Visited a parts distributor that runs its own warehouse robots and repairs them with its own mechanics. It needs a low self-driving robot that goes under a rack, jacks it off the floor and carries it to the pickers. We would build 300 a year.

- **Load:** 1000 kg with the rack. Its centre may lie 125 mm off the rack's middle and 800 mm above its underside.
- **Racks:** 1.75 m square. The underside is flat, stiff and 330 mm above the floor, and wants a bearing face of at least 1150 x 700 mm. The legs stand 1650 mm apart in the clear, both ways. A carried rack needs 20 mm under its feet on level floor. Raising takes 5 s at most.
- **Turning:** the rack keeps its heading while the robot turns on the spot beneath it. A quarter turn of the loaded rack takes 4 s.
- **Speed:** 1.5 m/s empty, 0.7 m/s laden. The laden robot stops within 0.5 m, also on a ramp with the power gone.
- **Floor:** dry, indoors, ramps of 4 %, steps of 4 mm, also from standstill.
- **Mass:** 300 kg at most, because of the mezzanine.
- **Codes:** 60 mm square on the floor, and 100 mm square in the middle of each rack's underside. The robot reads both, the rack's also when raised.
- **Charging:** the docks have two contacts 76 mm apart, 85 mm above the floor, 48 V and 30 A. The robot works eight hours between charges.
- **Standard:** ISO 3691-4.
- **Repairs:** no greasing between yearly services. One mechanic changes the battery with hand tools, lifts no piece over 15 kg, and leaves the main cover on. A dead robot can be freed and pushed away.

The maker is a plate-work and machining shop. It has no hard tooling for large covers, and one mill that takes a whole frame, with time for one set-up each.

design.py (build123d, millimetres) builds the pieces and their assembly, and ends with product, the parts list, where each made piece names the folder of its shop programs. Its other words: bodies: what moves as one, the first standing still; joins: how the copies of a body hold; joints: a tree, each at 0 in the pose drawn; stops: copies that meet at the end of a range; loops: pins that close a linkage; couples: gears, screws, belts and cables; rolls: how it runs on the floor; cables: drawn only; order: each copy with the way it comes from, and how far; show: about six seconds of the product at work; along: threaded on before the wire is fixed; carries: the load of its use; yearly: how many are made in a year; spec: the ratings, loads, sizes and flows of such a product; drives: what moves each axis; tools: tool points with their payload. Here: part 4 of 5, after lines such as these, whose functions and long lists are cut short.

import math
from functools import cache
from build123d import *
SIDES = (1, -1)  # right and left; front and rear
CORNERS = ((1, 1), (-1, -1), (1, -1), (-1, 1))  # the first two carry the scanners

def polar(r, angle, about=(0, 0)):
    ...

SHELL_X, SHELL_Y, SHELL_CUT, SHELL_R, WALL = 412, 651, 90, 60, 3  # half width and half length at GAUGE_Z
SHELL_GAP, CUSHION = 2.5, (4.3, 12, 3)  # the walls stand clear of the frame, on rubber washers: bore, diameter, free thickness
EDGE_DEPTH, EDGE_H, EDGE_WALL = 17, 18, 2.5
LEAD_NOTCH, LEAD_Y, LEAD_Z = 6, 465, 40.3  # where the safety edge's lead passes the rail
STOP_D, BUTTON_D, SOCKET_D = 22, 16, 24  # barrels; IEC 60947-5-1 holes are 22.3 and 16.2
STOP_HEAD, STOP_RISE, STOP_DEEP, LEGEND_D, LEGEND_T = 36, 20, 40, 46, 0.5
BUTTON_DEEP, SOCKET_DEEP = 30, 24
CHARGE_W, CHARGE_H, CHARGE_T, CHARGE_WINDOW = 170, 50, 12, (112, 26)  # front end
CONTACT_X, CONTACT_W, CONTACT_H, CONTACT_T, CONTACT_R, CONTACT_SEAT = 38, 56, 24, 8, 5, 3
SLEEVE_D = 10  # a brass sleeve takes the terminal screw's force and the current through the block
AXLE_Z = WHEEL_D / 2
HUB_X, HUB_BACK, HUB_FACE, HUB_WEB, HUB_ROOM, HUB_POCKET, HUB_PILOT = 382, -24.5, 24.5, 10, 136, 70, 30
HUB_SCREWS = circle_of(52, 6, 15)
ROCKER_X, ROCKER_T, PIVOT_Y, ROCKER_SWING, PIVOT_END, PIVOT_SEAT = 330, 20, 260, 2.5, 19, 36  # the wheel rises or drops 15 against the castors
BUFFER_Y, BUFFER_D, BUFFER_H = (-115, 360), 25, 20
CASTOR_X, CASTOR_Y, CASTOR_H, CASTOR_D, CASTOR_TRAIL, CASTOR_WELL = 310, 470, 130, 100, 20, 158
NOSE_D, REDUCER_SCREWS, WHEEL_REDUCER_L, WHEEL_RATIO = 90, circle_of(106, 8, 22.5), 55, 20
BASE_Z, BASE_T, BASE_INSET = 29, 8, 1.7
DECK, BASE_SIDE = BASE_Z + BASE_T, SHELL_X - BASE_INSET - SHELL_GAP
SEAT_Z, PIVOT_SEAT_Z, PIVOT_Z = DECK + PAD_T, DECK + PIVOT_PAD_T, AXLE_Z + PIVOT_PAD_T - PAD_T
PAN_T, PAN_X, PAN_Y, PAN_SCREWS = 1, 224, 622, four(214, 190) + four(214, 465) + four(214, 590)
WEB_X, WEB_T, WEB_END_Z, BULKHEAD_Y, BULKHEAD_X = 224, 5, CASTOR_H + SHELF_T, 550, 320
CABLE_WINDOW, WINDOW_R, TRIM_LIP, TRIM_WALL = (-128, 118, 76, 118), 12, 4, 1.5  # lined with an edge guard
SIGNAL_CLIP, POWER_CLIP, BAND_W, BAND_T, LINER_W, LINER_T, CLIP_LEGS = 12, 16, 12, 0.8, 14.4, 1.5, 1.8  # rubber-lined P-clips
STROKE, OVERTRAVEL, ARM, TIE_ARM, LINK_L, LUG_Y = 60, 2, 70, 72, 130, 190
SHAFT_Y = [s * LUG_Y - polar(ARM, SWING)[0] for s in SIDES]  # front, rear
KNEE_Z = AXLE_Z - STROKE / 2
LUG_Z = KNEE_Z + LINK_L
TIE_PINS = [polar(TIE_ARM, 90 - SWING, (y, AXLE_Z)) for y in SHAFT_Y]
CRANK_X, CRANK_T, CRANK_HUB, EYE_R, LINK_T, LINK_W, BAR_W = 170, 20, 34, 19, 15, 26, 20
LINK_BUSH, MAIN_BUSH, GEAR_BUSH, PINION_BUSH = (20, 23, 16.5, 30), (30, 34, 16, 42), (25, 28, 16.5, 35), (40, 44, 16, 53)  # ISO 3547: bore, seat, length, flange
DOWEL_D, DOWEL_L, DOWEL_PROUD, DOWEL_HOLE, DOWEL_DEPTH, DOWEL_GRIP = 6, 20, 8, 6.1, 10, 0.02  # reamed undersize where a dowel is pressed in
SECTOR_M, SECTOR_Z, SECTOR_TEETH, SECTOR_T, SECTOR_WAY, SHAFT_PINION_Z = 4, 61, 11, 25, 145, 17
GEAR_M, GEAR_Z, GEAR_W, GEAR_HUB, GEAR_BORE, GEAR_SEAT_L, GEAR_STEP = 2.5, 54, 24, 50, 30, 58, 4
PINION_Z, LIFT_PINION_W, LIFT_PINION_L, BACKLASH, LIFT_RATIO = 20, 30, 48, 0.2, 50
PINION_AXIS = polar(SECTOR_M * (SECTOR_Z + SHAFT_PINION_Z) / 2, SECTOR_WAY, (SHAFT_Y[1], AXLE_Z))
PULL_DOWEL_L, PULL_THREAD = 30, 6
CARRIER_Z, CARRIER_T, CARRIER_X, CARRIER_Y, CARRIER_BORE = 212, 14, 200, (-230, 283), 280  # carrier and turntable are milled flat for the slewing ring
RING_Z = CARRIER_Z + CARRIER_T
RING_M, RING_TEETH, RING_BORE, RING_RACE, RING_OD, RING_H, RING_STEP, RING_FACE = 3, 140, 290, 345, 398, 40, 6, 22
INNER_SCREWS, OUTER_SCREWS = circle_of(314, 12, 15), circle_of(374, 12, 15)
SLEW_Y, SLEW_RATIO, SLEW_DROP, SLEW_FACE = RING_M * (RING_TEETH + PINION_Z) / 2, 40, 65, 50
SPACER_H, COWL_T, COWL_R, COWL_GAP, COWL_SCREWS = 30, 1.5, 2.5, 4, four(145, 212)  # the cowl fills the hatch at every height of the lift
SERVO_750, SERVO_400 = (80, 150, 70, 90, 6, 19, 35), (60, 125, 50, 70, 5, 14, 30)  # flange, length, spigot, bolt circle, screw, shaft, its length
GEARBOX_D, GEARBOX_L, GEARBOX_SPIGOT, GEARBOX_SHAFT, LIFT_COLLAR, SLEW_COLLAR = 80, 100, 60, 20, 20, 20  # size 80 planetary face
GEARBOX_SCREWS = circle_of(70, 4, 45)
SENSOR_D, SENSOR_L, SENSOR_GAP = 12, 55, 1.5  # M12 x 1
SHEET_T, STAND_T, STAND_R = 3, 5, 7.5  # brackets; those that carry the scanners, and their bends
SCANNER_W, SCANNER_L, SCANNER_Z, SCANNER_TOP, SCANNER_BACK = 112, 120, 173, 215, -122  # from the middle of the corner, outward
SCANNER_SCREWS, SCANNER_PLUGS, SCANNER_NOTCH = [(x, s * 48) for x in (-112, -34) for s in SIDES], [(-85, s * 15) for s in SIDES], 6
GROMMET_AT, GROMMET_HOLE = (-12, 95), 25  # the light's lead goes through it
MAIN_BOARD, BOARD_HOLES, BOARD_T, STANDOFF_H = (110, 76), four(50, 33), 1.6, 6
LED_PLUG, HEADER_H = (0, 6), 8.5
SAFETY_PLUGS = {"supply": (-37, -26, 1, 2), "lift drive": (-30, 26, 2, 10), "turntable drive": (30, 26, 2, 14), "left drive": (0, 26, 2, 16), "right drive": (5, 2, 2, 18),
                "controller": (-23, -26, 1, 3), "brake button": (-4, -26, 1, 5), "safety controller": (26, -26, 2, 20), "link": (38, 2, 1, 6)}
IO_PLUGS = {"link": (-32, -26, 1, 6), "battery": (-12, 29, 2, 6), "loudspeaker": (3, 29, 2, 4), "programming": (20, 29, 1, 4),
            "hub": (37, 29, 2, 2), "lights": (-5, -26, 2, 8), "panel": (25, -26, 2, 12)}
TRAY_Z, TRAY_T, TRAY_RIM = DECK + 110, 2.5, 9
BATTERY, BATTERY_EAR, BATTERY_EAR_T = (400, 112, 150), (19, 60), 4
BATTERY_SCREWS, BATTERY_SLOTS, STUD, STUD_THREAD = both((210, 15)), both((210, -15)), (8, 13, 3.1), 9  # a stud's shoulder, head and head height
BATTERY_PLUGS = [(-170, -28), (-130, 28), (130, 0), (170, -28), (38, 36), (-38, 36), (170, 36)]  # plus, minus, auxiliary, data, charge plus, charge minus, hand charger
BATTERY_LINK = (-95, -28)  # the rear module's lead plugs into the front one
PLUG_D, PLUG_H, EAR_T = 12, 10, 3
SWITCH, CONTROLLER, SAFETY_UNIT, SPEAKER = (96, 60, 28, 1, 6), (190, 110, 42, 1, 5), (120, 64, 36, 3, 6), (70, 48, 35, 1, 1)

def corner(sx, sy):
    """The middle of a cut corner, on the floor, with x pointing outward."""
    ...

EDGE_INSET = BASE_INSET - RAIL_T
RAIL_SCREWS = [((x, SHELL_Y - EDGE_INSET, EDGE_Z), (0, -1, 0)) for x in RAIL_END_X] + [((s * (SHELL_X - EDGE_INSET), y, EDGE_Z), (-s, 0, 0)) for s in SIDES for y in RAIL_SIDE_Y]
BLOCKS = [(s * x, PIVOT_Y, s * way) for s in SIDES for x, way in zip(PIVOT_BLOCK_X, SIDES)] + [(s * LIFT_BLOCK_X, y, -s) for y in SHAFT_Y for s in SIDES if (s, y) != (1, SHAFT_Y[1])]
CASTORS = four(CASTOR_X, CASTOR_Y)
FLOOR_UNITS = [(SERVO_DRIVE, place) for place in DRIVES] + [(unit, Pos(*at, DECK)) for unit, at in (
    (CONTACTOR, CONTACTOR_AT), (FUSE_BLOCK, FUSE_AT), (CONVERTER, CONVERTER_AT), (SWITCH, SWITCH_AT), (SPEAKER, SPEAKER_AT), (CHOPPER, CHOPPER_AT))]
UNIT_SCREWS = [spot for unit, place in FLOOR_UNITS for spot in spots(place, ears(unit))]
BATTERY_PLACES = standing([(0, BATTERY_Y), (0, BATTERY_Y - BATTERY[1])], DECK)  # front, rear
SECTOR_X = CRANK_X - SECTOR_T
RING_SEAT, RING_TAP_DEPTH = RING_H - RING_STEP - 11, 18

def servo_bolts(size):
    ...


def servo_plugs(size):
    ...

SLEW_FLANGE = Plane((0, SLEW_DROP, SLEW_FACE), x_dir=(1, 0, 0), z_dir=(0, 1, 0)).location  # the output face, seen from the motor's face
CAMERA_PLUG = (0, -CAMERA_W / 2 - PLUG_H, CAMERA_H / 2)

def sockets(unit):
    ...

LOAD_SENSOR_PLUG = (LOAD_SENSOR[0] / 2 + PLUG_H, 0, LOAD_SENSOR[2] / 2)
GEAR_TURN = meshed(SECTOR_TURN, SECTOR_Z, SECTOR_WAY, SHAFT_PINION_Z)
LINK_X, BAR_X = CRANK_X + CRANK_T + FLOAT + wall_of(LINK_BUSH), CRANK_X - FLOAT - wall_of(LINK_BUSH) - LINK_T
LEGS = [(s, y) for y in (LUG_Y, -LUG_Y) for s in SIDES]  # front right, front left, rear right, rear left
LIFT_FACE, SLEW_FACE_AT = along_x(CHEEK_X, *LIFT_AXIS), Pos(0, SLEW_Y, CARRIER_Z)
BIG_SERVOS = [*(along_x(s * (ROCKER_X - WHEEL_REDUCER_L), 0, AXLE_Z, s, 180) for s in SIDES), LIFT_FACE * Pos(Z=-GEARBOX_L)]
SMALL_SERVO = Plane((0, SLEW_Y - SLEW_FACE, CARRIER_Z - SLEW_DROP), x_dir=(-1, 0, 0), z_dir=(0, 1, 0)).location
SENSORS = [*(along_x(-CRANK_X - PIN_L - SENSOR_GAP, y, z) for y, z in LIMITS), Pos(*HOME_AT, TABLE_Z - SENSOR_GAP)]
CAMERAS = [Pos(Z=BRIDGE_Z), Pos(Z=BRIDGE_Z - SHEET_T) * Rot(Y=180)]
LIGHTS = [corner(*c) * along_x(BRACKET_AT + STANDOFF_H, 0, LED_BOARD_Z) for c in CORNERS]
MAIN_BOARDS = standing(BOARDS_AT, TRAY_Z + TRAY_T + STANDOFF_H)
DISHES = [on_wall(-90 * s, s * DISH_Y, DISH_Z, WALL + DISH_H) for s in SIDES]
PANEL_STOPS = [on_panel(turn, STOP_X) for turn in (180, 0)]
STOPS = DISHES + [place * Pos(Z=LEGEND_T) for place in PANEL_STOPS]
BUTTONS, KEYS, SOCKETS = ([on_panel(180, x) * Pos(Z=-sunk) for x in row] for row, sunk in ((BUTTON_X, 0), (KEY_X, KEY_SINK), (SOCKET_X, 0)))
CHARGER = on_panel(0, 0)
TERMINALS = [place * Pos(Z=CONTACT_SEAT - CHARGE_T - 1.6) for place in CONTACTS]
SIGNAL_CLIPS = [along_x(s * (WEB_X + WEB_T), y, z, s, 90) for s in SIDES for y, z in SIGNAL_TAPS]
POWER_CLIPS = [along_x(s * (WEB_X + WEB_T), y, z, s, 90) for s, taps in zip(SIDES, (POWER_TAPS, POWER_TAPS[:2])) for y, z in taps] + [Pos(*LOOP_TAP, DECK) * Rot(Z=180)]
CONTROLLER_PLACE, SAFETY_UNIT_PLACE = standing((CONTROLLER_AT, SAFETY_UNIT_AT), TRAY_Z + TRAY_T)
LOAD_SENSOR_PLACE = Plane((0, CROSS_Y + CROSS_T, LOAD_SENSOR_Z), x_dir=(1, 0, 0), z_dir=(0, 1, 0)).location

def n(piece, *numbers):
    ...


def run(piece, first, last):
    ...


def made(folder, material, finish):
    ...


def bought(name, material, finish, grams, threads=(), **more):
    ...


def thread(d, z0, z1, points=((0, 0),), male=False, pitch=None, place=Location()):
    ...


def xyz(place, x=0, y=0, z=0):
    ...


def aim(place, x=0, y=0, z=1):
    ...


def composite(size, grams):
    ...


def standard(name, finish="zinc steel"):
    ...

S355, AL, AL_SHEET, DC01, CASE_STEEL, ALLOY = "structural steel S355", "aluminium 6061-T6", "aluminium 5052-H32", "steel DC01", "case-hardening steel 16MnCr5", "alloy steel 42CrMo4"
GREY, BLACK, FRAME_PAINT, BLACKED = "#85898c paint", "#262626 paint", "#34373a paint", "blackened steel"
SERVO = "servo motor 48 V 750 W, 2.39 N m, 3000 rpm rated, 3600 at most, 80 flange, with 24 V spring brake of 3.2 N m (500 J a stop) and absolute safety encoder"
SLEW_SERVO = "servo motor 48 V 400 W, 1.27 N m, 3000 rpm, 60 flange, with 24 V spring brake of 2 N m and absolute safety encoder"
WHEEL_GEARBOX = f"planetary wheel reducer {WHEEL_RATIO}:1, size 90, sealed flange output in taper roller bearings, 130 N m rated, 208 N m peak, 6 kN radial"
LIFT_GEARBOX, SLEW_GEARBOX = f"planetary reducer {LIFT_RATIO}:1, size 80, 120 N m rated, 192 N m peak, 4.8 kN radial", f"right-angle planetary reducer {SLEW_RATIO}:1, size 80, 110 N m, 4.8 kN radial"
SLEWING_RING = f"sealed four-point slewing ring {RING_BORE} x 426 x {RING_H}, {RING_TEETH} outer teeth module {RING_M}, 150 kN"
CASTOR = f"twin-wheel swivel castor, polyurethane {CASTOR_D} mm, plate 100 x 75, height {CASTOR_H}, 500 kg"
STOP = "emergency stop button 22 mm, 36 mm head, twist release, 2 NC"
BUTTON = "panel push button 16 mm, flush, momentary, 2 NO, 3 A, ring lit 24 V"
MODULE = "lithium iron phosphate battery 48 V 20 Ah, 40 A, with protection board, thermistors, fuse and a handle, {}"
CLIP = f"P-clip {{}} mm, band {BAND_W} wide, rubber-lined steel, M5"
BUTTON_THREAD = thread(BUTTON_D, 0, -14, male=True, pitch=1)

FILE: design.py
SHELL_SCREW = bought("flanged button head screw ISO 7380-2 M4 x 12 with a locking patch", "steel", "zinc steel", 1.8, thread(4, 0, -12, male=True))

PIECES = {
    "Base plate": made("base_plate", S355, FRAME_PAINT), "Side web": made("side_web", S355, FRAME_PAINT), "Cross member": made("cross_member", S355, FRAME_PAINT),
    "Bulkhead": made("bulkhead", S355, FRAME_PAINT), "Gusset": made("gusset", S355, FRAME_PAINT), "Castor shelf": made("castor_shelf", S355, FRAME_PAINT),
    "Floor rib": made("floor_rib", S355, FRAME_PAINT), "Floor pan": made("floor_pan", AL_SHEET, "aluminium"), "Side tab": made("side_tab", S355, FRAME_PAINT), "End tab": made("end_tab", S355, FRAME_PAINT),
    "Block pad": made("block_pad", S355, FRAME_PAINT), "Cheek pad": made("cheek_pad", S355, FRAME_PAINT), "Motor pad": made("motor_pad", S355, FRAME_PAINT), "Post pad": made("post_pad", S355, FRAME_PAINT),
    "Pivot pad": made("pivot_pad", S355, FRAME_PAINT),
    "Rocker arm": made("rocker_arm", S355, FRAME_PAINT), "Castor plate": made("castor_plate", S355, FRAME_PAINT), "Rocker pin": made("rocker_pin", CASE_STEEL, "ground steel"),
    "Bearing block": made("bearing_block", AL, "aluminium"), "Outer cheek": made("outer_cheek", AL, "aluminium"), "Inner cheek": made("inner_cheek", AL, "aluminium"),
    "Pinion block": made("pinion_block", AL, "aluminium"), "Gear guard": made("gear_guard", AL_SHEET, "aluminium"),
    "Tyre": made("tyre", "TPU", "#23235a plastic"),
    "Wheel hub": made("wheel_hub", AL, "black anodised aluminium"), "Hub cap": made("hub_cap", AL_SHEET, "#101010 paint"), "Wheel trim": made("wheel_trim", "ABS", "#24409a plastic"),
    "Front shaft": made("front_shaft", ALLOY, BLACKED), "Rear shaft": made("rear_shaft", ALLOY, BLACKED), "Crank": made("crank", S355, "zinc steel"),
    "Lift link": made("lift_link", S355, "zinc steel"), "Coupling bar": made("coupling_bar", S355, "zinc steel"), "Carrier lug": made("carrier_lug", S355, "zinc steel"),
    "Link pin": made("link_pin", CASE_STEEL, "ground steel"), "Sector": made("sector", ALLOY, BLACKED), "Pinion shaft": made("pinion_shaft", CASE_STEEL, BLACKED),
    "Lift gear": made("lift_gear", CASE_STEEL, BLACKED), "Lift pinion": made("lift_pinion", CASE_STEEL, BLACKED), "Slew pinion": made("slew_pinion", CASE_STEEL, BLACKED),
    "End washer": made("end_washer", S355, "zinc steel"), "Guide post": made("guide_post", AL, "aluminium"), "Guide rod": made("guide_rod", "steel C45", "ground steel"),
    "Carrier": made("carrier", S355, FRAME_PAINT), "Turntable": made("turntable", S355, BLACK), "Top plate": made("top_plate", AL, "#3e3e3e paint"), "Funnel": made("funnel", AL_SHEET, "#3e3e3e paint"),
    "Camera bridge": made("camera_bridge", DC01, "zinc steel"), "Tray": made("tray", AL_SHEET, "aluminium"), "Tie bar": made("tie_bar", AL_SHEET, "aluminium"),
    "Scanner bracket": made("scanner_bracket", S355, BLACK), "Light bracket": made("light_bracket", DC01, BLACK),
    "Light board": made("light_board", "FR4", "white"), "Safety board": made("safety_board", "FR4", "green"), "IO board": made("io_board", "FR4", "green"),
    "Control panel": made("control_panel", DC01, BLACK), "Front panel": made("front_panel", DC01, BLACK), "Bezel": made("bezel", "ABS", "#262626 plastic"),
    "Key well": made("key_well", AL, "black anodised aluminium"),
    "Contact block": made("contact_block", "acetal (POM)", "black plastic"), "Contact bar": made("contact_bar", "copper", "nickel"),
    "Bumper rail": made("bumper_rail", AL_SHEET, BLACK), "Shell": made("shell", "ABS", GREY), "Light lens": made("light_lens", "acrylic", "#10f0ee plastic"),
    "Oblong cover": made("oblong_cover", "ABS", GREY), "Stop dish": made("stop_dish", AL_SHEET, GREY),
    "Battery lid": made("battery_lid", "ABS", "#85898c plastic"), "Board lid": made("board_lid", "ABS", "#85898c plastic"),
    "Cowl": made("cowl", AL_SHEET, BLACK), "Funnel pane": made("funnel_pane", "acrylic", "clear"),

    "Servo motor": bought(SERVO, "aluminium", "black paint", 2500), "Servo rotor": bought(SERVO, "steel", "steel", 900),
    "Slew motor": bought(SLEW_SERVO, "aluminium", "black paint", 1300), "Slew rotor": bought(SLEW_SERVO, "steel", "steel", 450),
    "Wheel reducer": bought(WHEEL_GEARBOX, "steel", "black paint", 2700, thread(6, 0, 13, servo_bolts(SERVO_750)) + thread(6, WHEEL_REDUCER_L, WHEEL_REDUCER_L - 10, REDUCER_SCREWS)),
    "Wheel reducer input": bought(WHEEL_GEARBOX, "steel", "steel", 300),
    "Wheel reducer output": bought(WHEEL_GEARBOX, "steel", "steel", 1000, thread(8, HUB_X - ROCKER_X, HUB_X - ROCKER_X - 17, HUB_SCREWS)),
    "Lift reducer": bought(LIFT_GEARBOX, "steel", "black paint", 1900, thread(6, 0, 13, servo_bolts(SERVO_750)) + thread(6, GEARBOX_L, GEARBOX_L - 12, GEARBOX_SCREWS)),
    "Lift reducer input": bought(LIFT_GEARBOX, "steel", "steel", 280),
    "Lift reducer output": bought(LIFT_GEARBOX, "steel", "steel", 460, thread(6, LIFT_COLLAR + LIFT_PINION_L - 1, LIFT_COLLAR + LIFT_PINION_L - 16)),
    "Slew reducer": bought(SLEW_GEARBOX, "steel", "black paint", 2300, thread(5, 0, 13, servo_bolts(SERVO_400)) + thread(6, 0, -12, GEARBOX_SCREWS, place=SLEW_FLANGE)),
    "Slew reducer input": bought(SLEW_GEARBOX, "steel", "steel", 110),
    "Slew reducer output": bought(SLEW_GEARBOX, "steel", "steel", 550, thread(6, SLEW_COLLAR + RING_FACE - 1, SLEW_COLLAR + RING_FACE - 16)),
    "Slewing inner ring": bought(SLEWING_RING, "bearing steel", "steel", 7000),
    "Slewing outer ring": bought(SLEWING_RING, "bearing steel", "steel", 10300, thread(10, RING_H, RING_H - RING_TAP_DEPTH, OUTER_SCREWS)),
    "Castor top": bought(CASTOR, "steel", "zinc steel", 900), "Castor fork": bought(CASTOR, "steel", "zinc steel", 600),
    "Castor wheels": bought(CASTOR, "polyurethane on aluminium", "#23235a plastic", 800),
    "Buffer": bought(f"rubber stop buffer {BUFFER_D} x {BUFFER_H} with an M6 stud", "rubber", "black rubber", 22, thread(6, 0, -BASE_T, male=True)),
    "Main bush": composite(MAIN_BUSH, 31), "Gear bush": composite(GEAR_BUSH, 19), "Link bush": composite(LINK_BUSH, 16), "Pinion bush": composite(PINION_BUSH, 42),
    "Guide bush": bought("wrapped composite bush 20 x 23 x 25", "mild steel strip with sintered bronze and PTFE lining", "tin-plated steel", 19),
    "Circlip": bought("shaft circlip DIN 471 20 x 1.2, groove 19 x 1.3", "spring steel", "blackened spring steel", 1.3, flexible=True),
    "Pull dowel": bought(f"hardened dowel pin ISO 8735 {DOWEL_D} x {PULL_DOWEL_L}, with an M4 pulling thread", "steel", "steel", 6, thread(4, PULL_DOWEL_L, PULL_DOWEL_L - PULL_THREAD)),
    "Battery stud": bought(f"slotted shoulder screw DIN 923 M6, shoulder {STUD[0]} x {BATTERY_EAR_T}", "steel", "zinc steel", 6.3, thread(6, 0, -STUD_THREAD, male=True)),
    "Gear key": bought("round-ended key 8 x 7 x 50 to DIN 6885", "steel C45", "bright steel", 21),
    "Rod washer": bought("hardened washer DIN 6340 M8, 23 x 4", "steel", BLACKED, 11), "Terminal washer": bought("wide washer M6, 18 x 1.6", "steel", "zinc steel", 3),
    "Terminal sleeve": bought(f"round spacer M6 x {CHARGE_T - CONTACT_SEAT}, outside {SLEEVE_D}, tinned brass", "brass", "tin-plated brass", 3.5),
    "Rivet nut": bought("blind rivet nut M4, flat head, sheet 2-4, steel", "zinc steel", "zinc steel", 1.4, thread(4, -5.5, -10)),
    "Signal clip band": bought(CLIP.format(SIGNAL_CLIP), "zinc steel", "zinc steel", 5.9), "Signal clip liner": bought(CLIP.format(SIGNAL_CLIP), "rubber", "black rubber", 1.3, flexible=True),
    "Power clip band": bought(CLIP.format(POWER_CLIP), "zinc steel", "zinc steel", 7), "Power clip liner": bought(CLIP.format(POWER_CLIP), "rubber", "black rubber", 1.7, flexible=True),
    "Cushion washer": bought("self-adhesive soft rubber washer {} x {} x {}, 40 Shore A".format(*CUSHION), "rubber EPDM", "black rubber", 0.2),
    "Grommet": bought(f"thin-wall rubber grommet for a {GROMMET_HOLE} mm hole, bore {GROMMET_HOLE - 2 * TRIM_WALL:g}, {STAND_T} mm panel", "rubber", "black rubber", 2, flexible=True),
    "Edge guard": bought(f"self-adhesive rubber edge strip for {WEB_T} mm plate, cut to length", "rubber EPDM", "black rubber", 11, flexible=True),

    "Battery": bought(MODULE.format("master type with 80 A isolator, a switched charge port and a socket for a second module"), "steel", "#2f4f7f paint", 10800),
    "Second battery": bought(MODULE.format("extension type with a plug-in lead"), "steel", "#2f4f7f paint", 10200),
    "Brake chopper": bought("enclosed brake chopper for 48 V, cuts in at 56 V, with a 2.2 ohm resistor and thermal cut-out, 1.4 kW for 2 s, 50 W lasting", "aluminium", "aluminium", 330),
    "Load sensor": bought("bolt-on strain transducer, two channels of 4-20 mA, PL d, 24 V 1 W", "stainless steel 304", "stainless steel", 130),
    "Servo drive": bought("servo drive 48 V, 25 A rated, 60 A peak, 24 V logic and brake supply, CANopen, quick stop, two-channel safe torque off, safe encoder output, brake release input", "aluminium", "black paint", 620),
    "Contactor": bought("main contactor 48 V 150 A DC with precharge circuit and mirror contact, coil 24 V 4 W", "pa6", "black plastic", 350),
    "Fuse block": bought("covered fuse block 58 V 150 A, five ways of 30 A, with return bar", "pa6", "black plastic", 220),
    "Converter": bought("DC-DC converter 48 V to 24 V, 240 W, enclosed, with two fused inputs behind diodes", "aluminium", "aluminium", 480),
    "Network hub": bought("industrial Ethernet hub, five ports, two with power, 24 V 12 W", "aluminium", "dark grey paint", 240),
    "Controller": bought("navigation controller 24 V 25 W, with inertial unit, CAN, Ethernet and two Wi-Fi aerials", "aluminium", "#24409a paint", 1150),
    "Safety controller": bought("safety controller for driverless trucks, PL e category 4, 24 V 6 W, with two-channel, 8k2 and 4-20 mA inputs, speed and position monitor for three axes, "
                                "delayed and pulse-tested outputs of 2 A, CAN and coded sockets", "pa6", "#e8c410 plastic", 420),
    "Loudspeaker": bought("boxed loudspeaker 24 V 5 W with amplifier", "ABS", "black plastic", 110),
    "Camera": bought("code-reading camera with ring light, 4 W over Ethernet", "aluminium", "black paint", 140),
    "Scanner": bought("safety laser scanner 275 degrees, PL d, 24 V 4 W, two safety outputs, sixteen field sets chosen by paired inputs, Ethernet", "aluminium", "#202020 plastic", 700),
    "Proximity switch": bought("inductive safety switch M12 x 1, 4 mm, flush, two safety outputs, PL d, 24 V", "nickel brass", "nickel", 28, thread(SENSOR_D, 0, 10 - SENSOR_L, male=True, pitch=1)),
    "Safety edge": bought(f"rubber safety edge {EDGE_H} x {EDGE_DEPTH}, 8k2 contact strip, 24 V, self-adhesive, made to length", "rubber EPDM", "black rubber", 270),
    "Stop button body": bought(STOP, "pa6", "black plastic", 30, thread(STOP_D, 0, -14, male=True, pitch=1.5)), "Stop button head": bought(STOP, "pa6", "#e01010 plastic", 12),
    "Stop button nut": bought(STOP, "pa6", "grey plastic", 3, thread(STOP_D, 0, 6, pitch=1.5)),
    "Yellow collar": bought("yellow collar 46 mm for a 22 mm stop button", "PVC", "#e8c410 plastic", 1),
    "White button": bought(BUTTON, "stainless steel 304", "white plastic", 14, BUTTON_THREAD), "Cyan button": bought(BUTTON, "stainless steel 304", "#10d8d8 plastic", 14, BUTTON_THREAD),
    "Yellow button": bought(BUTTON, "stainless steel 304", "#e8e010 plastic", 14, BUTTON_THREAD), "Button cap": bought(BUTTON, "stainless steel 304", "dark grey paint", 2),
    "Key switch": bought("panel key switch 16 mm, two positions, two contacts of 3 A, with its key, which comes out in both", "zinc", "black plastic", 28, BUTTON_THREAD),
    "Panel nut": bought("panel nut M16 x 1", "nickel brass", "nickel", 2.5, thread(BUTTON_D, 0, 3, pitch=1)),
    "Capped socket": bought("sealed panel socket 24 mm with tethered cap (USB, Ethernet and 48 V 30 A charging inserts)", "pa6", "black plastic", 32, thread(SOCKET_D, 0, -14, male=True, pitch=1)),
    "Socket nut": bought("panel nut M24 x 1", "pa6", "black plastic", 2, thread(SOCKET_D, 0, 4, pitch=1)),
    "Tray post": bought("hexagon spacer M5 x 110 with an 8 mm stud", "steel", "zinc steel", 47, thread(5, 0, -BASE_T, male=True) + thread(5, TRAY_Z - DECK, TRAY_Z - DECK - 12)),
    "Spacer": bought(f"hexagon spacer M4 x {SPACER_H} with an 8 mm stud", "steel", "zinc steel", 9.5, thread(4, 0, -8, male=True) + thread(4, SPACER_H, SPACER_H - 10)),
    "Shoulder screw": SHELL_SCREW, "Shell screw": SHELL_SCREW, "Shell end screw": SHELL_SCREW,
    "Standoff": bought("hexagon board spacer M3 x 6 with a 6 mm stud", "brass", "brass", 1.3, thread(3, 0, -6, male=True) + thread(3, STANDOFF_H, STANDOFF_H - 4.5)),

    # Screws are of class 8.8 or better; those of the running gear, the lift and the turntable are set with medium thread lock.
    "Foot dowel": standard("ISO2338 6x20", "steel"), "Lug dowel": standard("ISO2338 6x20", "steel"), "Ring dowel": standard("ISO2338 8x20", "steel"), "Table dowel": standard("ISO2338 8x30", "steel"), "Switch nut": standard("ISO4035 M12x1"),
    "Pivot screw": standard("ISO4762 M8x35"), "Foot screw": standard("ISO4762 M8x30"), "Reducer screw": standard("ISO4762 M6x30"), "Motor screw": standard("ISO4762 M6x20"), "Wheel screw": standard("ISO4762 M8x25"),
    "Hub cap screw": standard("ISO10642 M3x10"), "Castor screw": standard("ISO4762 M8x20"), "Lift reducer screw": standard("ISO7380 M6x25"), "End screw": standard("ISO10642 M6x16"),
    "Post screw": standard("ISO4762 M8x25"), "Rod screw": standard("ISO4762 M8x20"), "Lug screw": standard("ISO4762 M8x25"), "Ring screw": standard("ISO4762 M10x35"),
    "Slew reducer screw": standard("ISO7380 M6x25"), "Slew motor screw": standard("ISO4762 M5x20"), "Table screw": standard("ISO10642 M10x30"),
    "Plate screw": standard("ISO4762 M10x16", BLACKED), "Funnel screw": standard("ISO10642 M3x10", BLACKED), "Battery screw": standard("ISO4762 M6x12"),
    "Unit screw": standard("ISO7380 M4x10"), "Camera screw": standard("ISO7380 M3x6"), "Bracket screw": standard("ISO7380 M5x10"), "Board screw": standard("ISO7380 M3x5"),
    "Scanner screw": standard("ISO4762 M4x40", BLACKED), "Panel screw": standard("ISO7380 M4x10"), "Block screw": standard("ISO7380 M4x20"), "Terminal screw": standard("ISO4762 M6x18"),
    "Pan screw": standard("ISO7380 M4x8"), "Rail screw": standard("ISO10642 M4x12"), "Spacer screw": standard("ISO7380 M4x8"),
    "Lid screw": standard("ISO10642 M4x16"), "Guard screw": standard("ISO7380 M4x10"), "Stand screw": standard("ISO4762 M5x12"),
    "Load sensor screw": standard("ISO4762 M6x20"), "Controller screw": standard("ISO7380 M4x8"), "Clip screw": standard("ISO4762 M5x8"), "Block nut": standard("ISO10511 M4"), "Clinch nut": standard("CLINCH M4"), "Small clinch nut": standard("CLINCH M3"),
}

HANDS = ((1, "right", 1), (2, "left", -1))  # number of the copy, name, side
CASTOR_NAMES = ("front right castor", "front left castor", "rear right castor", "rear left castor")
LINK_NAMES = ("front right link", "front left link", "rear right link", "rear left link")
X, Y, Z = [1, 0, 0], [0, 1, 0], [0, 0, 1]


def share(piece, k, each):
    """The k-th set of so many copies."""
    return run(piece, (k - 1) * each + 1, k * each)


BODIES = {"frame": ["Base plate-1"]}
for k, hand, _ in HANDS:
    BODIES[f"{hand} rocker"] = [f"{p}-{k}" for p in ("Rocker arm", "Castor plate", "Rocker pin", "Wheel reducer", "Servo motor", "Castor top")] + share("Reducer screw", k, 8) + share("Motor screw", k, 4) + share("Castor screw", k, 4)
    BODIES[f"{hand} wheel"] = [f"{p}-{k}" for p in ("Wheel reducer output", "Wheel hub", "Tyre", "Hub cap")] + share("Wheel screw", k, 6) + share("Hub cap screw", k, 4) + share("Wheel trim", k, 2)
    BODIES[f"{hand} rotor"] = [f"Servo rotor-{k}", f"Wheel reducer input-{k}"]
    BODIES[f"{hand} bar"] = [f"Coupling bar-{k}", *n("Link bush", 8 + k, 10 + k)]
for k, (castor, link) in enumerate(zip(CASTOR_NAMES, LINK_NAMES), 1):
    BODIES |= {castor: [f"Castor fork-{k}"], f"{castor} wheels": [f"Castor wheels-{k}"], link: [f"Lift link-{k}", *n("Link bush", k, k + 4)]}
BODIES |= {
    "front shaft": ["Front shaft-1", *n("Crank", 1, 2), *n("Link pin", 1, 2, 9, 10), *n("Circlip", 1, 2, 9, 10)],
    "rear shaft": ["Rear shaft-1", "Sector-1", *n("Crank", 3, 4), *n("Link pin", 3, 4, 11, 12), *n("Circlip", 3, 4, 11, 12)],
    "pinion shaft": ["Pinion shaft-1", "Gear key-1", "Lift gear-1"],
    "lift pinion": ["Lift reducer output-1", "Lift pinion-1", "End washer-1", "End screw-1"],
    "lift rotor": ["Servo rotor-3", "Lift reducer input-1"],
    "carrier": ["Carrier-1", "Slewing inner ring-1", "Slew reducer-1", "Slew motor-1", "Proximity switch-3", "Switch nut-3", *run("Link pin", 5, 8), *run("Circlip", 5, 8), *run("Lug screw", 1, 8),
                *run("Ring screw", 1, 12), *n("Ring dowel", 1, 2), "Cowl-1",
                *(c for p in ("Carrier lug", "Lug dowel", "Spacer", "Spacer screw", "Guide rod", "Rod washer", "Rod screw", "Slew reducer screw", "Slew motor screw") for c in run(p, 1, 4))],
    "turntable": ["Slewing outer ring-1", "Turntable-1", "Top plate-1", "Funnel-1", "Funnel pane-1", *n("Table dowel", 1, 2), *run("Table screw", 1, 12), *run("Plate screw", 1, 12), *run("Funnel screw", 1, 4)],
    "slew pinion": ["Slew reducer output-1", "Slew pinion-1", "End washer-2", "End screw-2"],
    "slew rotor": ["Slew rotor-1", "Slew reducer input-1"],
}

PIN_HOLDERS = run("Crank", 1, 4) + run("Carrier lug", 1, 4) + run("Crank", 1, 4)
BUSH_HOLDERS = run("Lift link", 1, 4) * 2 + n("Coupling bar", 1, 2) * 2
PIVOT_PADS, PADS = n("Pivot pad", 1, 2), [*run("Block pad", 1, 3), "Cheek pad-1", "Motor pad-1", *run("Post pad", 1, 4)]
JOINS = [  # MIG fillet welds; webs, rib, cross member and bulkheads are located by tenons in the base, the rest by a fixture
    *([c, "Base plate-1", "weld"] for c in ("Cross member-1", "Floor rib-1", *n("Side web", 1, 2), *n("Bulkhead", 1, 2), *n("Gusset", 1, 2), *PIVOT_PADS, *PADS)),
    *(["Cross member-1", c, "weld"] for c in PIVOT_PADS),
    *([web, c, "weld"] for web in n("Side web", 1, 2) for c in ("Cross member-1", "Floor rib-1", *n("Bulkhead", 1, 2))),
    *([f"Castor shelf-{k}", c, "weld"] for k in (1, 2) for c in (f"Side web-{k}", f"Gusset-{k}", "Bulkhead-2")),
    *([f"Side tab-{k}", f"Side web-{2 - k % 2}", "weld"] for k in (1, 2, 3, 4)), *([f"End tab-{k}", f"Bulkhead-{(k + 1) // 2}", "weld"] for k in (1, 2, 3, 4)),
    *([f"Castor plate-{k}", f"Rocker arm-{k}", "weld"] for k in (1, 2)),  # the inner seam runs through, the outer one skips the notch
    *([c, holder, "press"] for k, holder in enumerate(PIVOT_PADS, 1) for c in share("Foot dowel", k, 4)), *([c, "Base plate-1", "press"] for c in run("Foot dowel", 9, 18) + n("Pull dowel", 1, 2)),
    *([c, "Carrier-1", "press"] for c in run("Lug dowel", 1, 4)),
    *([c, "Slewing inner ring-1", "press"] for c in n("Ring dowel", 1, 2)), *([c, "Slewing outer ring-1", "press"] for c in n("Table dowel", 1, 2)),
    *([*pair, "press"] for pair in zip(run("Main bush", 1, 8) + n("Gear bush", 1, 2), run("Bearing block", 1, 7) + ["Outer cheek-1", "Outer cheek-1", "Inner cheek-1"])),
    ["Pinion bush-1", "Pinion block-1", "press"],
    *([*pair, "press"] for pair in zip(run("Link pin", 1, 12) + run("Link bush", 1, 12), PIN_HOLDERS + BUSH_HOLDERS)),
    *([*pair, "press"] for pair in zip(run("Guide bush", 1, 8), run("Guide post", 1, 4) * 2)),
    *([f"Rocker pin-{k}", f"Rocker arm-{k}", "press"] for k in (1, 2)), *([f"Tyre-{k}", f"Wheel hub-{k}", "overmould"] for k in (1, 2)),
    *([c, "Tray-1", "press"] for c in run("Small clinch nut", 1, 8) + run("Clinch nut", 5, 12)),
    *([c, panel, "press"] for k, panel in enumerate(("Control panel-1", "Front panel-1"), 1) for c in share("Clinch nut", k, 2)),
    *([*pair, "glue"] for pair in zip(["Base plate-1"] * 4 + ["Control panel-1"] * 2 + ["Front panel-1"] * 2, run("Cushion washer", 1, 8))),
    *([c, "Shell-1", "crimp"] for c in run("Rivet nut", 1, 8)), *([f"Edge guard-{k}", f"Side web-{k}", "glue"] for k in (1, 2)), ["Funnel pane-1", "Funnel-1", "glue"],
    *([f"Grommet-{k}", f"Scanner bracket-{k}", "snap"] for k in (1, 2)),
    *([f"Wheel trim-{k}", f"Wheel hub-{(k + 1) // 2}", "glue"] for k in (1, 2, 3, 4)),
    *([c, "Shell-1", "glue"] for c in ("Oblong cover-1", *run("Light lens", 1, 4), *n("Stop dish", 1, 2))),
    ["Key well-1", "Control panel-1", "glue"], ["Bezel-1", "Control panel-1", "glue"], ["Bezel-2", "Front panel-1", "glue"], *([f"Safety edge-{k}", f"Bumper rail-{k}", "glue"] for k in (1, 2)),
]


def hinge(name, on, at, axis, **more):
    return {"name": name, "type": "hinge", "on": on, "moves": name, "at": list(at), "axis": axis, **more}


JOINTS = [  # on a level floor the rockers stand at 0; they swing over bumps and hollows
    *(hinge(f"{hand} rocker", "frame", (s * ROCKER_X, PIVOT_Y, PIVOT_Z), X, range=[-ROCKER_SWING, ROCKER_SWING], holds_by="load") for _, hand, s in HANDS),
    *(hinge(f"{hand} wheel", f"{hand} rocker", (s * HUB_X, 0, AXLE_Z), X) for _, hand, s in HANDS),
    *(hinge(f"{hand} rotor", f"{hand} rocker", xyz(BIG_SERVOS[k - 1]), X) for k, hand, _ in HANDS),
    *(hinge(name, on, (*at, CASTOR_H - 20), Z) for name, on, at in zip(CASTOR_NAMES, ("right rocker", "left rocker", "frame", "frame"), CASTORS)),
    *(hinge(f"{name} wheels", name, (x, y - CASTOR_TRAIL, CASTOR_D / 2), X) for name, (x, y) in zip(CASTOR_NAMES, CASTORS)),
    {"name": "lift", "type": "slide", "on": "frame", "moves": "carrier", "at": [0, 0, CARRIER_Z], "axis": Z, "range": [0, STROKE + OVERTRAVEL]},  # the controller stops at STROKE
    *(hinge(name, "frame", (0, y, AXLE_Z), X) for name, y in zip(("front shaft", "rear shaft"), SHAFT_Y)),
    *(hinge(name, "front shaft" if y > 0 else "rear shaft", (s * (LINK_X + LINK_T / 2), y, KNEE_Z), X) for name, (s, y) in zip(LINK_NAMES, LEGS)),
    *(hinge(f"{hand} bar", "rear shaft", (s * (BAR_X + LINK_T / 2), *TIE_PINS[1]), X) for _, hand, s in HANDS),
    hinge("pinion shaft", "frame", (SECTOR_X, *PINION_AXIS), X), hinge("lift pinion", "frame", xyz(LIFT_FACE), X), hinge("lift rotor", "frame", xyz(BIG_SERVOS[2]), X),
    hinge("turntable", "carrier", (0, 0, RING_Z + RING_H / 2), Z), hinge("slew pinion", "carrier", xyz(SLEW_FACE_AT), Z), hinge("slew rotor", "carrier", xyz(SMALL_SERVO), Y),
]
LOOPS = [
    *({"between": [name, "carrier"], "at": [s * (LINK_X + LINK_T / 2), y, LUG_Z], "axis": X} for name, (s, y) in zip(LINK_NAMES, LEGS)),
    *({"between": [f"{hand} bar", "front shaft"], "at": [s * (BAR_X + LINK_T / 2), *TIE_PINS[0]], "axis": X} for _, hand, s in HANDS),
]
COUPLES = [
    *({"follows": f"{hand} rotor", "drive": f"{hand} wheel", "ratio": WHEEL_RATIO, "between": [f"Wheel reducer input-{k}", f"Wheel reducer output-{k}"], "unit": True} for k, hand, _ in HANDS),
    {"follows": "pinion shaft", "drive": "rear shaft", "ratio": -SECTOR_Z / SHAFT_PINION_Z, "between": ["Pinion shaft-1", "Sector-1"]},
    {"follows": "lift pinion", "drive": "pinion shaft", "ratio": -GEAR_Z / PINION_Z, "between": ["Lift pinion-1", "Lift gear-1"]},
    {"follows": "lift rotor", "drive": "lift pinion", "ratio": LIFT_RATIO, "between": ["Lift reducer input-1", "Lift reducer output-1"], "unit": True},
    {"follows": "slew pinion", "drive": "turntable", "ratio": -RING_TEETH / PINION_Z, "between": ["Slew pinion-1", "Slewing outer ring-1"]},
    {"follows": "slew rotor", "drive": "slew pinion", "ratio": SLEW_RATIO, "between": ["Slew reducer input-1", "Slew reducer output-1"], "unit": True},
]
STOPS_AT = [
    {"joint": "lift", "at": 0, "between": ["Carrier-1", "Guide post-1"]}, {"joint": "lift", "at": STROKE + OVERTRAVEL, "between": ["Guide rod-1", "Guide post-1"]},
    *({"joint": f"{hand} rocker", "at": s * ROCKER_SWING, "between": [f"Rocker arm-{k}", buffer]} for k, hand, _ in HANDS for s, buffer in zip(SIDES, share("Buffer", k, 2))),
]

# Empty and with the lift down, the robot keeps to 1.7 m/s and 1.5 m/s2; with the lift raised, or more than 100 kg on the plate at any height, to 0.8 m/s and 0.7 m/s2.
# Floors: ramps to 5 %; edges to 5 mm, or to 10 mm from 0.3 m/s. If a full load lies toward the rear and the rear castors stand against an edge, the robot backs off 30 and takes it at 0.2 m/s.
PAYLOAD = 1000  # kg
TORQUE_750, TORQUE_400, OVERLOAD, TOP_RPM = 2.39, 1.27, 3, 3600  # N m rated, peak over rated, and the wheel motors' speed on the empty robot
WHEEL_TORQUE = TORQUE_750 * WHEEL_RATIO * 0.94
LIFT_FORCE = TORQUE_750 * LIFT_RATIO * GEAR_Z / PINION_Z * SECTOR_Z / SHAFT_PINION_Z * 0.82 / (ARM / 1000)
SLEW_TORQUE = TORQUE_400 * SLEW_RATIO * RING_TEETH / PINION_Z * 0.88
DRIVE_LIST = [  # the drives limit the lift's and the turntable's peaks to what their reducers bear
    *({"joint": f"{hand} wheel", "by": [f"Servo motor-{k}", f"Servo rotor-{k}"], "rated": round(WHEEL_TORQUE), "peak": round(OVERLOAD * WHEEL_TORQUE), "speed": TOP_RPM * 6 / WHEEL_RATIO, "brake": True} for k, hand, _ in HANDS),
    {"joint": "lift", "by": ["Servo motor-3", "Servo rotor-3"], "rated": round(LIFT_FORCE, -2), "peak": round(1.6 * LIFT_FORCE, -2), "speed": 20, "brake": True},
    {"joint": "turntable", "by": ["Slew motor-1", "Slew rotor-1"], "rated": round(SLEW_TORQUE), "peak": round(2 * SLEW_TORQUE), "speed": 60, "brake": True},
]


def put(copies, way=Z, travel=300):
    return {"put": [copies] if isinstance(copies, str) else list(copies), "from": list(way), "travel": travel}


def group(name, *steps):
    first, *rest = [s for step in steps for s in (step if isinstance(step, list) else [step])]
    return {"group": name, "steps": [{"put": first["put"]} if "put" in first else first, *rest]}


def slid(copy, *moves):
    """Comes down from above, and then sideways into its place."""
    return {"put": [copy], "path": [*moves, [0, 0, 300]]}


def side(s):
    return [s, 0, 0]


DOWN = [0, 0, -1]


def bushed_block(k):
    return group(f"block {k}", put(f"Bearing block-{k}"), put(f"Main bush-{k}", side(BLOCKS[k - 1][2]), 30))


def rocker_steps(k, hand, s):
    return [
        bushed_block(2 * k - 1), bushed_block(2 * k), group(f"{hand} tyred hub", put(f"Wheel hub-{k}"), {"put": [f"Tyre-{k}"], "in_place": "poured"}),  # injected round the hub in its mould
        group(f"{hand} rocker unit", put(f"Rocker arm-{k}"), put(f"Castor plate-{k}", DOWN, 80), put(f"Rocker pin-{k}", side(s), 60),
              put(f"@block {2 * k - 1}", side(-s), 40), put(f"@block {2 * k}", side(s), 40),
              put([f"Wheel reducer{p}-{k}" for p in ("", " input", " output")], side(-s), 80), put(share("Reducer screw", k, 8), side(s), 40),
              put([f"Servo motor-{k}", f"Servo rotor-{k}"], side(-s), 60), put(share("Motor screw", k, 4), side(-s), 170),
              put(f"@{hand} tyred hub", side(s), 60), put(share("Wheel screw", k, 6), side(s), 50), put(f"Hub cap-{k}", side(s), 20),
              put(share("Hub cap screw", k, 4), side(s), 20), put(share("Wheel trim", k, 2), side(s), 20)),
        {"put": [f"@{hand} rocker unit"], "path": [[0, 0, DOWEL_PROUD + 1], [s * 330, 0, 0]]},
    ]


def linkage_steps():
    sides = [s for s, _ in LEGS]
    parts = [bushed_block(k) for k in (5, 6, 7)]
    parts += [group(f"crank {k}", put(f"Crank-{k}"), put(f"Link pin-{k}", side(-s), 60), put(f"Link pin-{k + 8}", side(s), 60)) for k, s in enumerate(sides, 1)]
    parts += [group(f"lug {k}", put(f"Carrier lug-{k}"), put(f"Link pin-{k + 4}", side(-s), 60)) for k, s in enumerate(sides, 1)]
    parts += [group(f"link {k}", put(f"Lift link-{k}"), put(n("Link bush", k, k + 4), side(-s), 30)) for k, s in enumerate(sides, 1)]
    parts += [group(f"bar {k}", put(f"Coupling bar-{k}"), put(n("Link bush", k + 8, k + 10), side(s), 30)) for k, _, s in HANDS]

    def leg(k, s):
        return [put(f"@link {k}", side(s), 30), put(f"@lug {k}", side(-s), 30), put(n("Circlip", k, k + 4), side(s), 20)]

    return parts + [
        group("pinion bearing", put("Pinion block-1"), put("Pinion bush-1", side(-1), 30)),
        group("front axle", put("Front shaft-1"), *(put(f"@{g}", side(s), 60) for k, _, s in HANDS for g in (f"crank {k}", f"block {k + 4}")), leg(1, 1), leg(2, -1)),
        group("bushed cheek", put("Outer cheek-1"), put(["Main bush-8", "Gear bush-1"], side(-1), 30)),
        group("rear axle", put("Rear shaft-1"), put("Sector-1", X, 80), put("@crank 3", X, 60), put("@crank 4", side(-1), 60), put("@block 7", side(-1), 40), put("@bushed cheek", X, 40),
              leg(3, 1), leg(4, -1)),
        group("gear shaft", put("Pinion shaft-1"), put("Gear key-1", [0, *polar(1, GEAR_TURN)], 40), put("Lift gear-1", side(-1), 90)),
        group("lift motor unit", put("Inner cheek-1"), put("Gear bush-2", X, 30), put([f"Lift reducer{p}-1" for p in ("", " input", " output")], side(-1), 90), put(run("Lift reducer screw", 1, 4), X, 80),
              put(["Servo motor-3", "Servo rotor-3"], side(-1), 60), put(share("Motor screw", 3, 4), side(-1), 170), put("Lift pinion-1", X, 60), put("End washer-1", X, 20), put("End screw-1", X, 30)),
        # Each axle is lowered by its two bearing plates, and screwed down. Rigging pins then hold its lugs, and with them its cranks.
        put("@pinion bearing"), put("@front axle"), put("@rear axle"), put(run("Foot screw", 1, 10)),
        *(step for k, _, s in HANDS for step in (slid(f"@bar {k}", [-s * 22.5, 0, 0]), put(n("Circlip", k + 8, k + 10), side(-s), 10))),
        slid("@gear shaft", [-30, 0, 0]), slid("@lift motor unit", [-30, 0, 0], [0, -70, 0]), put(n("Pull dowel", 1, 2), Z, 40), put(n("Foot screw", 11, 12)),
        slid("Gear guard-1", [-3, 0, 0]), put(n("Guard screw", 1, 2), side(-1), 30),
    ]


def fitted(place, fronts, nuts):
    """Fittings go into a panel from the front, their nuts on from behind."""
    return [put(fronts, aim(place), 70), put(nuts, aim(place, z=-1), 50)]


def stop_steps(k):
    return fitted(STOPS[k - 1], [f"Stop button body-{k}", f"Stop button head-{k}"], f"Stop button nut-{k}")


def corner_steps(k):
    out = aim(LIGHTS[k - 1])
    stand = [put(f"Scanner bracket-{k}"), put(f"Grommet-{k}", out, 20)] if k < 3 else put(f"Light bracket-{k - 2}")
    return [group(f"corner {k}", stand, put(share("Standoff", k, 2), out, 20), put(f"Light board-{k}", out, 20), put(share("Board screw", k, 2), out, 20)),
            put(f"@corner {k}", out, 200)]


def bumper_steps(k, s):
    screws = list(zip(share("Rail screw", k, len(RAIL_SCREWS)), (way for _, way in RAIL_SCREWS)))
    return [put(f"Bumper rail-{k}", [0, s, 0]), *(put([c for c, w in screws if w == way], [-s * v for v in way], 30) for way in sorted({w for _, w in screws})), put(f"Safety edge-{k}", [0, s, 0])]


REAR_OUT, FRONT_OUT = aim(PANEL_STOPS[0]), aim(PANEL_STOPS[1])
ORDER = [
    # the frame
    {"put": ["Base plate-1"]}, put(PIVOT_PADS), put(["Cross member-1", "Floor rib-1", *n("Bulkhead", 1, 2)]), put(n("Side web", 1, 2)), put(n("Gusset", 1, 2)), put(n("Castor shelf", 1, 2)),
    put(PADS), put(run("Side tab", 1, 4) + run("End tab", 1, 4), Z, 40),  # the tabs go on once the pads are faced
    put(run("Foot dowel", 1, 8), Z, 30), put(run("Foot dowel", 9, 18), DOWN, 30), put(run("Buffer", 1, 4)), put("Load sensor-1", Y, 30), put(n("Load sensor screw", 1, 2), Y, 30),
    put(n("Proximity switch", 1, 2), side(-1), 70), put(n("Switch nut", 1, 2), side(-1), 50), *(put(f"Edge guard-{k}", side(s), 15) for k, _, s in HANDS),

    # the harness is laid in with its clips, and plugged in as the units come
    *(step for name, first, places in (("Signal clip", 1, SIGNAL_CLIPS), ("Power clip", 1 + len(SIGNAL_CLIPS), POWER_CLIPS)) for k, place in enumerate(places)
      for step in (put([f"{name} {p}-{k + 1}" for p in ("band", "liner")], aim(place), 15), put(f"Clip screw-{first + k}", aim(place), 25))),
    # running gear
    *(step for hand in HANDS for step in rocker_steps(*hand)), put(run("Pivot screw", 1, 8)),
    *(put([f"Castor {p}-{k}" for p in ("top", "fork", "wheels")], DOWN, 130) for k in (1, 2, 3, 4)), put(run("Castor screw", 1, 16), DOWN, 130),
    # the lift
    *(group(f"post {k}", put(f"Guide post-{k}"), put(f"Guide bush-{k}", Z, 120), put(f"Guide bush-{k + 4}", Z, 40)) for k in (1, 2, 3, 4)),
    *(put(f"@post {k}") for k in (1, 2, 3, 4)), put(run("Post screw", 1, 16)), *linkage_steps(),
    # what stands on the floor of the frame
    group("cameras", put("Camera bridge-1"), put("Camera-1", Z, 60), put(n("Camera screw", 1, 2), Z, 60), put("Camera-2", DOWN, 100), put(n("Camera screw", 3, 4), DOWN, 100)),
    put("@cameras"), put(run("Bracket screw", 1, 4)),
    put(["Contactor-1", "Fuse block-1", "Converter-1", "Network hub-1", "Loudspeaker-1", "Brake chopper-1", *run("Servo drive", 1, 4)]), put(run("Unit screw", 1, len(UNIT_SCREWS)) + n("Battery stud", 1, 2)),
    group("slewing ring", put(["Slewing inner ring-1", "Slewing outer ring-1"]), put(n("Ring dowel", 1, 2), DOWN, 30), put(n("Table dowel", 1, 2), Z, 30)),
    # the carrier finds the lugs by its dowels, and rests on the posts; the rods come up through the floor
    group("carrier unit", put("Carrier-1"), put(run("Lug dowel", 1, 4), DOWN, 30), put("Proximity switch-3", Z, 70), put("Switch nut-3", Z, 50),
          put([f"Slew reducer{p}-1" for p in ("", " input", " output")], DOWN, 70), put(run("Slew reducer screw", 1, 4), Z, 60),
          put(["Slew motor-1", "Slew rotor-1"], [0, -1, 0], 50), put(run("Slew motor screw", 1, 4), [0, -1, 0], 140),
          put("@slewing ring", Z, 60), put(run("Ring screw", 1, 12), Z, 60),
          put("Slew pinion-1", Z, 40), put("End washer-2", Z, 20), put("End screw-2", Z, 30), put(run("Spacer", 1, 4), Z, 50)),
    put("@carrier unit"), put(run("Lug screw", 1, 8), Z, 60), put(run("Guide rod", 1, 4), DOWN, 210), put(run("Rod washer", 1, 4), Z, 60), put(run("Rod screw", 1, 4), Z, 60),
    put("Floor pan-1", DOWN, 40), put(run("Pan screw", 1, len(PAN_SCREWS)), DOWN, 20), put("Cowl-1", Z, 100), put(run("Spacer screw", 1, 4), Z, 20),
    # controllers and boards
    group("tray unit", put("Tray-1"), put(run("Small clinch nut", 1, 8) + run("Clinch nut", 5, 12), DOWN, 10), put(["Controller-1", "Safety controller-1"], Z, 60), put(run("Controller screw", 1, 4), Z, 70),
          put(run("Standoff", 9, 16), Z, 20), put(["Safety board-1", "IO board-1"], Z, 20), put(run("Board screw", 9, 16), Z, 20),
          put(run("Spacer", 5, 8), Z, 40), put(n("Tie bar", 1, 2), Z, 30), put(run("Spacer screw", 5, 8), Z, 30)),
    put(run("Tray post", 1, 6)), put("@tray unit"), put(run("Bracket screw", 9, 14)),
    *(step for k in (1, 2, 3, 4) for step in corner_steps(k)), put(run("Stand screw", 1, 4) + run("Bracket screw", 5, 8)),
    # end panels
    group("control unit", put("Control panel-1"), put("Key well-1", aim(PANEL_STOPS[0], z=-1), 40), put(share("Clinch nut", 1, 2), aim(PANEL_STOPS[0], z=-1), 10), put("Bezel-1", REAR_OUT, 20), put("Yellow collar-1", REAR_OUT, 20), stop_steps(3),
          *(fitted(PANEL_STOPS[0], [body, f"Button cap-{k}"], f"Panel nut-{k}") for k, body in enumerate(("White button-1", "Cyan button-1", "Yellow button-1", "White button-2"), 1)),
          fitted(PANEL_STOPS[0], run("Key switch", 1, 3), run("Panel nut", 5, 7)), fitted(PANEL_STOPS[0], run("Capped socket", 1, 3), run("Socket nut", 1, 3))),
    group("charging block", put("Contact block-1"), put(n("Contact bar", 1, 2), FRONT_OUT, 20), *(put(n(f"Terminal {p}", 1, 2), aim(CHARGER, z=-1), 30) for p in ("sleeve", "washer", "screw"))),
    group("front unit", put("Front panel-1"), put(share("Clinch nut", 2, 2), aim(CHARGER, z=-1), 10), put("Bezel-2", FRONT_OUT, 20), put("Yellow collar-2", FRONT_OUT, 20), stop_steps(4),
          put("@charging block", FRONT_OUT, 30), fitted(CHARGER, run("Block screw", 1, 4), run("Block nut", 1, 4))),
    put("@control unit", [0, -1, 0], 100), put("@front unit", Y, 100), put(run("Panel screw", 1, 6)),
    # shell, bumpers and scanners
    *(put(share("Cushion washer", k, 2), way, 20) for k, way in enumerate((X, side(-1), REAR_OUT, FRONT_OUT), 1)),
    group("shell unit", put("Shell-1"), put(run("Rivet nut", 1, 8), Z, 20), *(put(f"Light lens-{k}", DOWN, 50) for k in (1, 2, 3, 4)), put("Oblong cover-1", aim(PANEL_STOPS[0], z=-1), 20),
          *([put(f"Stop dish-{k}", aim(DISHES[k - 1], z=-1), 30), *stop_steps(k)] for k in (1, 2))),
    put("@shell unit"), put(run("Shoulder screw", 1, 8), Z, 100),
    *(put(share(name, k, 2), way, 30) for name, ways in (("Shell screw", (X, side(-1))), ("Shell end screw", (REAR_OUT, FRONT_OUT))) for k, way in enumerate(ways, 1)),
    *(step for k, s in enumerate(SIDES, 1) for step in bumper_steps(k, s)),
    put(n("Scanner", 1, 2), Z, 100), put(run("Scanner screw", 1, 8), Z, 100),
    # the batteries go in as they do in service: both come down through the front of the hatch
    slid("Second battery-1", [0, BATTERY[1], 0]), put("Battery-1"), put(n("Battery screw", 1, 2)),
    put(["Battery lid-1", "Board lid-1"], Z, 30), put(run("Lid screw", 1, 8), Z, 30),
    # turntable and top plate
    put("Turntable-1", Z, 40), put(run("Table screw", 1, 12), Z, 40),
    put("Top plate-1", Z, 40), put(run("Plate screw", 1, 12), Z, 40), put("Funnel-1", Z, 80), put("Funnel pane-1", Z, 80), put(run("Funnel screw", 1, 4), Z, 20),
]


def facing(place, at, way=Z):
    """A socket: its z points the way that the cable leaves."""
    return place * Plane(at, z_dir=way).location


def lid(unit, place):
    return [facing(place, at) for at in sockets(unit)]


def shared(socket, count, pitch):
    """Several leads that end in one plug."""
    return [socket * Pos(X=(k - (count - 1) / 2) * pitch) for k in range(count)]


def tail(place, depth):
    return facing(place, (0, 0, -depth), DOWN)


def cable(d, colour, start, end, way, on="frame", carried=1):
    """way lists the straight runs, each by its axes and the place where it ends; a bare axis ends in line with the last socket.
    The first points, so many as carried, move with the body on."""
    corners = [start.position]
    for run_to in way.split():
        goals = {"xyz".index(goal[0]): goal[1:] for goal in run_to.split(",")}
        corners.append(Vector([float(goals[k] or xyz(end)[k]) if k in goals else v for k, v in enumerate(corners[-1])]))
    corners[-1] = end.position
    points = [(start.position, aim(start))]
    for a, b, c in zip(corners, corners[1:], corners[2:]):
        r = min(CABLE_BEND * d, (b - a).length / (1.1 if a == corners[0] else 2), (c - b).length / (1.1 if c == corners[-1] else 2))
        for along, s in (((b - a).normalized(), -1), ((c - b).normalized(), 1)):
            if (b + along * s * r - points[-1][0]).length > 1:
                points.append((b + along * s * r, along))
    points.append((end.position, aim(end, z=-1)))
    return {"d": d, "finish": f"{colour} rubber", "through": [[on if k < carried else "frame", [round(v, 2) for v in at], [round(v, 3) for v in along]] for k, (at, along) in enumerate(points)]}


CABLE_BEND = 3.5  # bending radius in cable diameters
PACK = [facing(BATTERY_PLACES[0], (x, y, BATTERY[2] + PLUG_H)) for x, y in BATTERY_PLUGS]
PACK_LINK = [facing(place, (*BATTERY_LINK, BATTERY[2] + PLUG_H)) for place in BATTERY_PLACES]
*AMPLIFIERS, BREAKER, FUSES, STEP_DOWN, HUB, HORN, DUMP = (lid(unit, place) for unit, place in FLOOR_UNITS)
BRAIN = lid(CONTROLLER, CONTROLLER_PLACE)
SAFETY, IO = ({name: facing(place, (x, y, BOARD_T + HEADER_H)) for name, (x, y, *_) in plugs.items()} for place, plugs in zip(MAIN_BOARDS, (SAFETY_PLUGS, IO_PLUGS)))
IO_LIGHTS, IO_PANEL = shared(IO["lights"], 4, 5), shared(IO["panel"], 3, 5)
WATCH = dict(zip(("link", "low", "high", "front stop", "front scanner", "front edge", "contactor", "left stop", "home", "load", "spare", "right stop",
                  "rear stop", "rear scanner", "rear edge", "reset", "start", "key"), lid(SAFETY_UNIT, SAFETY_UNIT_PLACE)))
MOTORS = [[facing(place, at, X) for at in servo_plugs(size)] for place, size in zip([*BIG_SERVOS[:2], SMALL_SERVO, BIG_SERVOS[2]], (SERVO_750, SERVO_750, SERVO_400, SERVO_750))]
EYES = [[tail(corner(*c) * Pos(*at, SCANNER_Z), PLUG_H) for at in SCANNER_PLUGS] for c in CORNERS[:2]]
LENSES = [facing(place, CAMERA_PLUG, (0, -1, 0)) for place in CAMERAS]
LAMPS = [facing(place, (*LED_PLUG, BOARD_T + 2), Y) for place in LIGHTS]
EDGES = [facing(Rot(Z=a), (SHELL_X - EDGE_INSET, LEAD_Y, LEAD_Z), side(-1)) for a in (0, 180)]
STOP_TAILS, SWITCH_TAILS, LUG_TAILS = [tail(p, STOP_DEEP) for p in STOPS], [tail(p, SENSOR_L) for p in SENSORS], [tail(p, 6) for p in TERMINALS]
BUTTON_TAILS, KEY_TAILS, SOCKET_TAILS = [tail(p, BUTTON_DEEP) for p in BUTTONS], [tail(p, BUTTON_DEEP) for p in KEYS], [tail(p, SOCKET_DEEP) for p in SOCKETS]
HAND_CHARGER, GAUGE = shared(SOCKET_TAILS[2], 2, 9), facing(LOAD_SENSOR_PLACE, LOAD_SENSOR_PLUG, X)

# Rails
#   Battery: two modules in parallel, 48 V 40 Ah. The rear one's lead plugs into the front one, which has all the outlets.
#   48 V traction: battery, 80 A (160 A for 10 s) - contactor - fuse block - four servo drives and the brake chopper, 30 A fuse each; 16 mm2 to the block, 2 x 4 mm2 from it.
#   48 V auxiliary: the battery's switched outlet, 6 A - converter. It stays on after a stop, and the battery keeps its last 5 % for it.
#     The converter's second input is on the hand charger's socket, so that the brakes can be freed with a dead battery or with none.
#   48 V charging: contact bars or hand charger socket, 30 A - the battery's charge port, which is dead until it finds a charger.
#   24 V, 10 A: converter - controller (1 A) and safety board (5.5 A, four fuses) - the drives' logic and brakes;
#     safety controller - scanners, switches, load sensor, contactor coil, brake release; IO board - lights, loudspeaker, hub - cameras.
# Motors: drives 1 to 4 feed the right wheel, left wheel, turntable and lift: three phases of 2.5 mm2 and the 24 V brake in one cable, the encoder in a second.
# Safety controller: four stop buttons, two safety edges, two scanners, the lift's two switches, the turntable's home switch, the load sensor, the start button and the key
#   each have their own two-channel input. The safe encoders of the wheels and the turntable come through the safety board. Two pulse-tested channels go to every drive's safe torque off.
#   Speed: it holds the wheels to 0.8 m/s unless the lift is down and the load sensor reads under 100 kg, and to 0.3 m/s while the plate turns or lies over 2 degrees off the body's axis.
#     With a rack up, a plate that lies square across counts as on the axis, since the rack is square.
#     The home switch checks the turntable's encoder each time the plate passes zero.
#   Scanners: it picks their field sets by speed, direction, load, lift and the plate's angle: long fields for travel, laden 600 past the rack, narrow ones at 0.3 m/s under a rack and at the charger,
#     and a round one of radius 1200 while the plate, which sweeps 723, turns or lies off the axis; this one overrules the narrow ones.
#     Still to be worked out: with a rack up, the round field must reach past the rack's corners, which sweep 1240, and all fields must leave out its legs.
#     A broken field brakes all drives on a ramp, then takes their torque off; the robot goes on by itself when the field is clear.
#   Stop buttons and edges: stop category 1. The motors brake on a watched ramp, 0.8 m/s2 laden and 2 m/s2 empty, into the battery or the chopper. At standstill, or after 1.2 s,
#     the torque goes off, the brakes close and the contactor opens, whose mirror contact is read back. The cyan button resets the stop as it is let go.
#     If the ramp or the power fails, the wheels' brakes stop the robot alone: 1420 N, and at most 350 J each.
#   Maintenance key: the robot may creep away from a pressed edge or a broken field, while the start button is held.
#   Brake button: the yellow button frees the brakes of the wheels and the turntable only while it is held, and has no feed but a safe output. That output comes on with the maintenance key
#     turned, the torque off and the robot at rest; any stop button, a safety edge or more than 0.3 m/s drops it, and the brakes close.
# Inputs of the IO board: the lowering key. It passes the on-off button and the power key, which opens the isolator, to the battery.
# Along each web runs a bundle of signals and one of power, in P-clips. Cables cross a web through its lined window or over its top.
CABLES = [
    # 48 V traction, auxiliary and charging
    cable(11, "black", PACK_LINK[1], PACK_LINK[0], "z240 y z"),
    cable(8, "red", PACK[0], BREAKER[0], "z225 x-235.3 z149.5 y-68 y-130,z131 x-180 x,y z"),
    cable(8, "red", BREAKER[2], FUSES[0], "z138 x z"),
    cable(8, "black", PACK[1], FUSES[1], "z240 x-243.3 z149.5 y-68 y-154,z131 x y z"),
    cable(9, "black", FUSES[6], AMPLIFIERS[0][1], "z112 x z192 y z"),
    cable(9, "black", FUSES[2], AMPLIFIERS[1][1], "z137 y z222 x z"),
    cable(9, "black", FUSES[5], AMPLIFIERS[2][1], "z122 x257 z197 y x z"),
    cable(9, "black", FUSES[4], AMPLIFIERS[3][1], "z117 y-175 x-33 y-115 x-258 z187 y-305 x y z"),
    cable(9, "black", FUSES[3], DUMP[0], "z126 y x z"),
    cable(5, "black", HAND_CHARGER[1], STEP_DOWN[3], "y-604 z116 x y z"),
    cable(5, "black", PACK[2], STEP_DOWN[0], "z220 x235.4 z147.3 y-480 y-529,z163 y-560 x122 z122 y x z"),
    cable(6, "red", LUG_TAILS[1], PACK[4], "y586 z135 y546 z220 y z"),
    cable(6, "black", LUG_TAILS[0], PACK[5], "y586 z135 y546 z220 y z"),
    cable(9, "black", PACK[6], HAND_CHARGER[0], "z230 x242.8 z149.5 y-587 x,z y"),
    # motors with brakes, encoders, and each drive's 24 V, CAN and safety signals
    cable(9, "orange", MOTORS[0][0], AMPLIFIERS[0][2], "y-120 x z180 y z", "right rocker"),
    cable(5, "green", MOTORS[0][1], AMPLIFIERS[0][3], "y-130 x z170 y z", "right rocker"),
    cable(6, "grey", SAFETY["right drive"], AMPLIFIERS[0][0], "z235 x-60 x30,y-465.7 x y z"),
    cable(9, "orange", MOTORS[1][0], AMPLIFIERS[1][2], "y-120 x z180 y z", "left rocker"),
    cable(5, "green", MOTORS[1][1], AMPLIFIERS[1][3], "y-130 x z170 y z", "left rocker"),
    cable(6, "grey", SAFETY["left drive"], AMPLIFIERS[1][0], "z209 x y z"),
    cable(9, "orange", MOTORS[2][0], AMPLIFIERS[2][2], "x-118 z47.3 y40,x-94.8 y-62 x162 y-122 z107 x253 z182 y x z", "carrier", 3),
    cable(5, "green", MOTORS[2][1], AMPLIFIERS[2][3], "x-133 z44.8 y30,x-102.3 y-72 x153 y-112 z125 x z170 y z", "carrier", 3),
    cable(6, "grey", SAFETY["turntable drive"], AMPLIFIERS[2][0], "z209 y-498 x z171 y z"),
    cable(9, "orange", MOTORS[3][0], AMPLIFIERS[3][2], "y-307 x-247 z197 x y z"),
    cable(5, "green", MOTORS[3][1], AMPLIFIERS[3][3], "y-336 z128 y-304 x-244 y z167 x z"),
    cable(6, "grey", SAFETY["lift drive"], AMPLIFIERS[3][0], "z195 x y-423 y-360,z168 y z"),
    # 24 V and data
    cable(5, "black", STEP_DOWN[1], SAFETY["supply"], "z101 y-545.5 x z197 y z"),
    cable(5, "black", STEP_DOWN[2], BRAIN[0], "z107 y-545.5 x z221 y z"),
    cable(4, "grey", SAFETY["controller"], BRAIN[1], "z230 y x z"),
    cable(5, "grey", SAFETY["link"], IO["link"], "z191 y-544 x y z"),
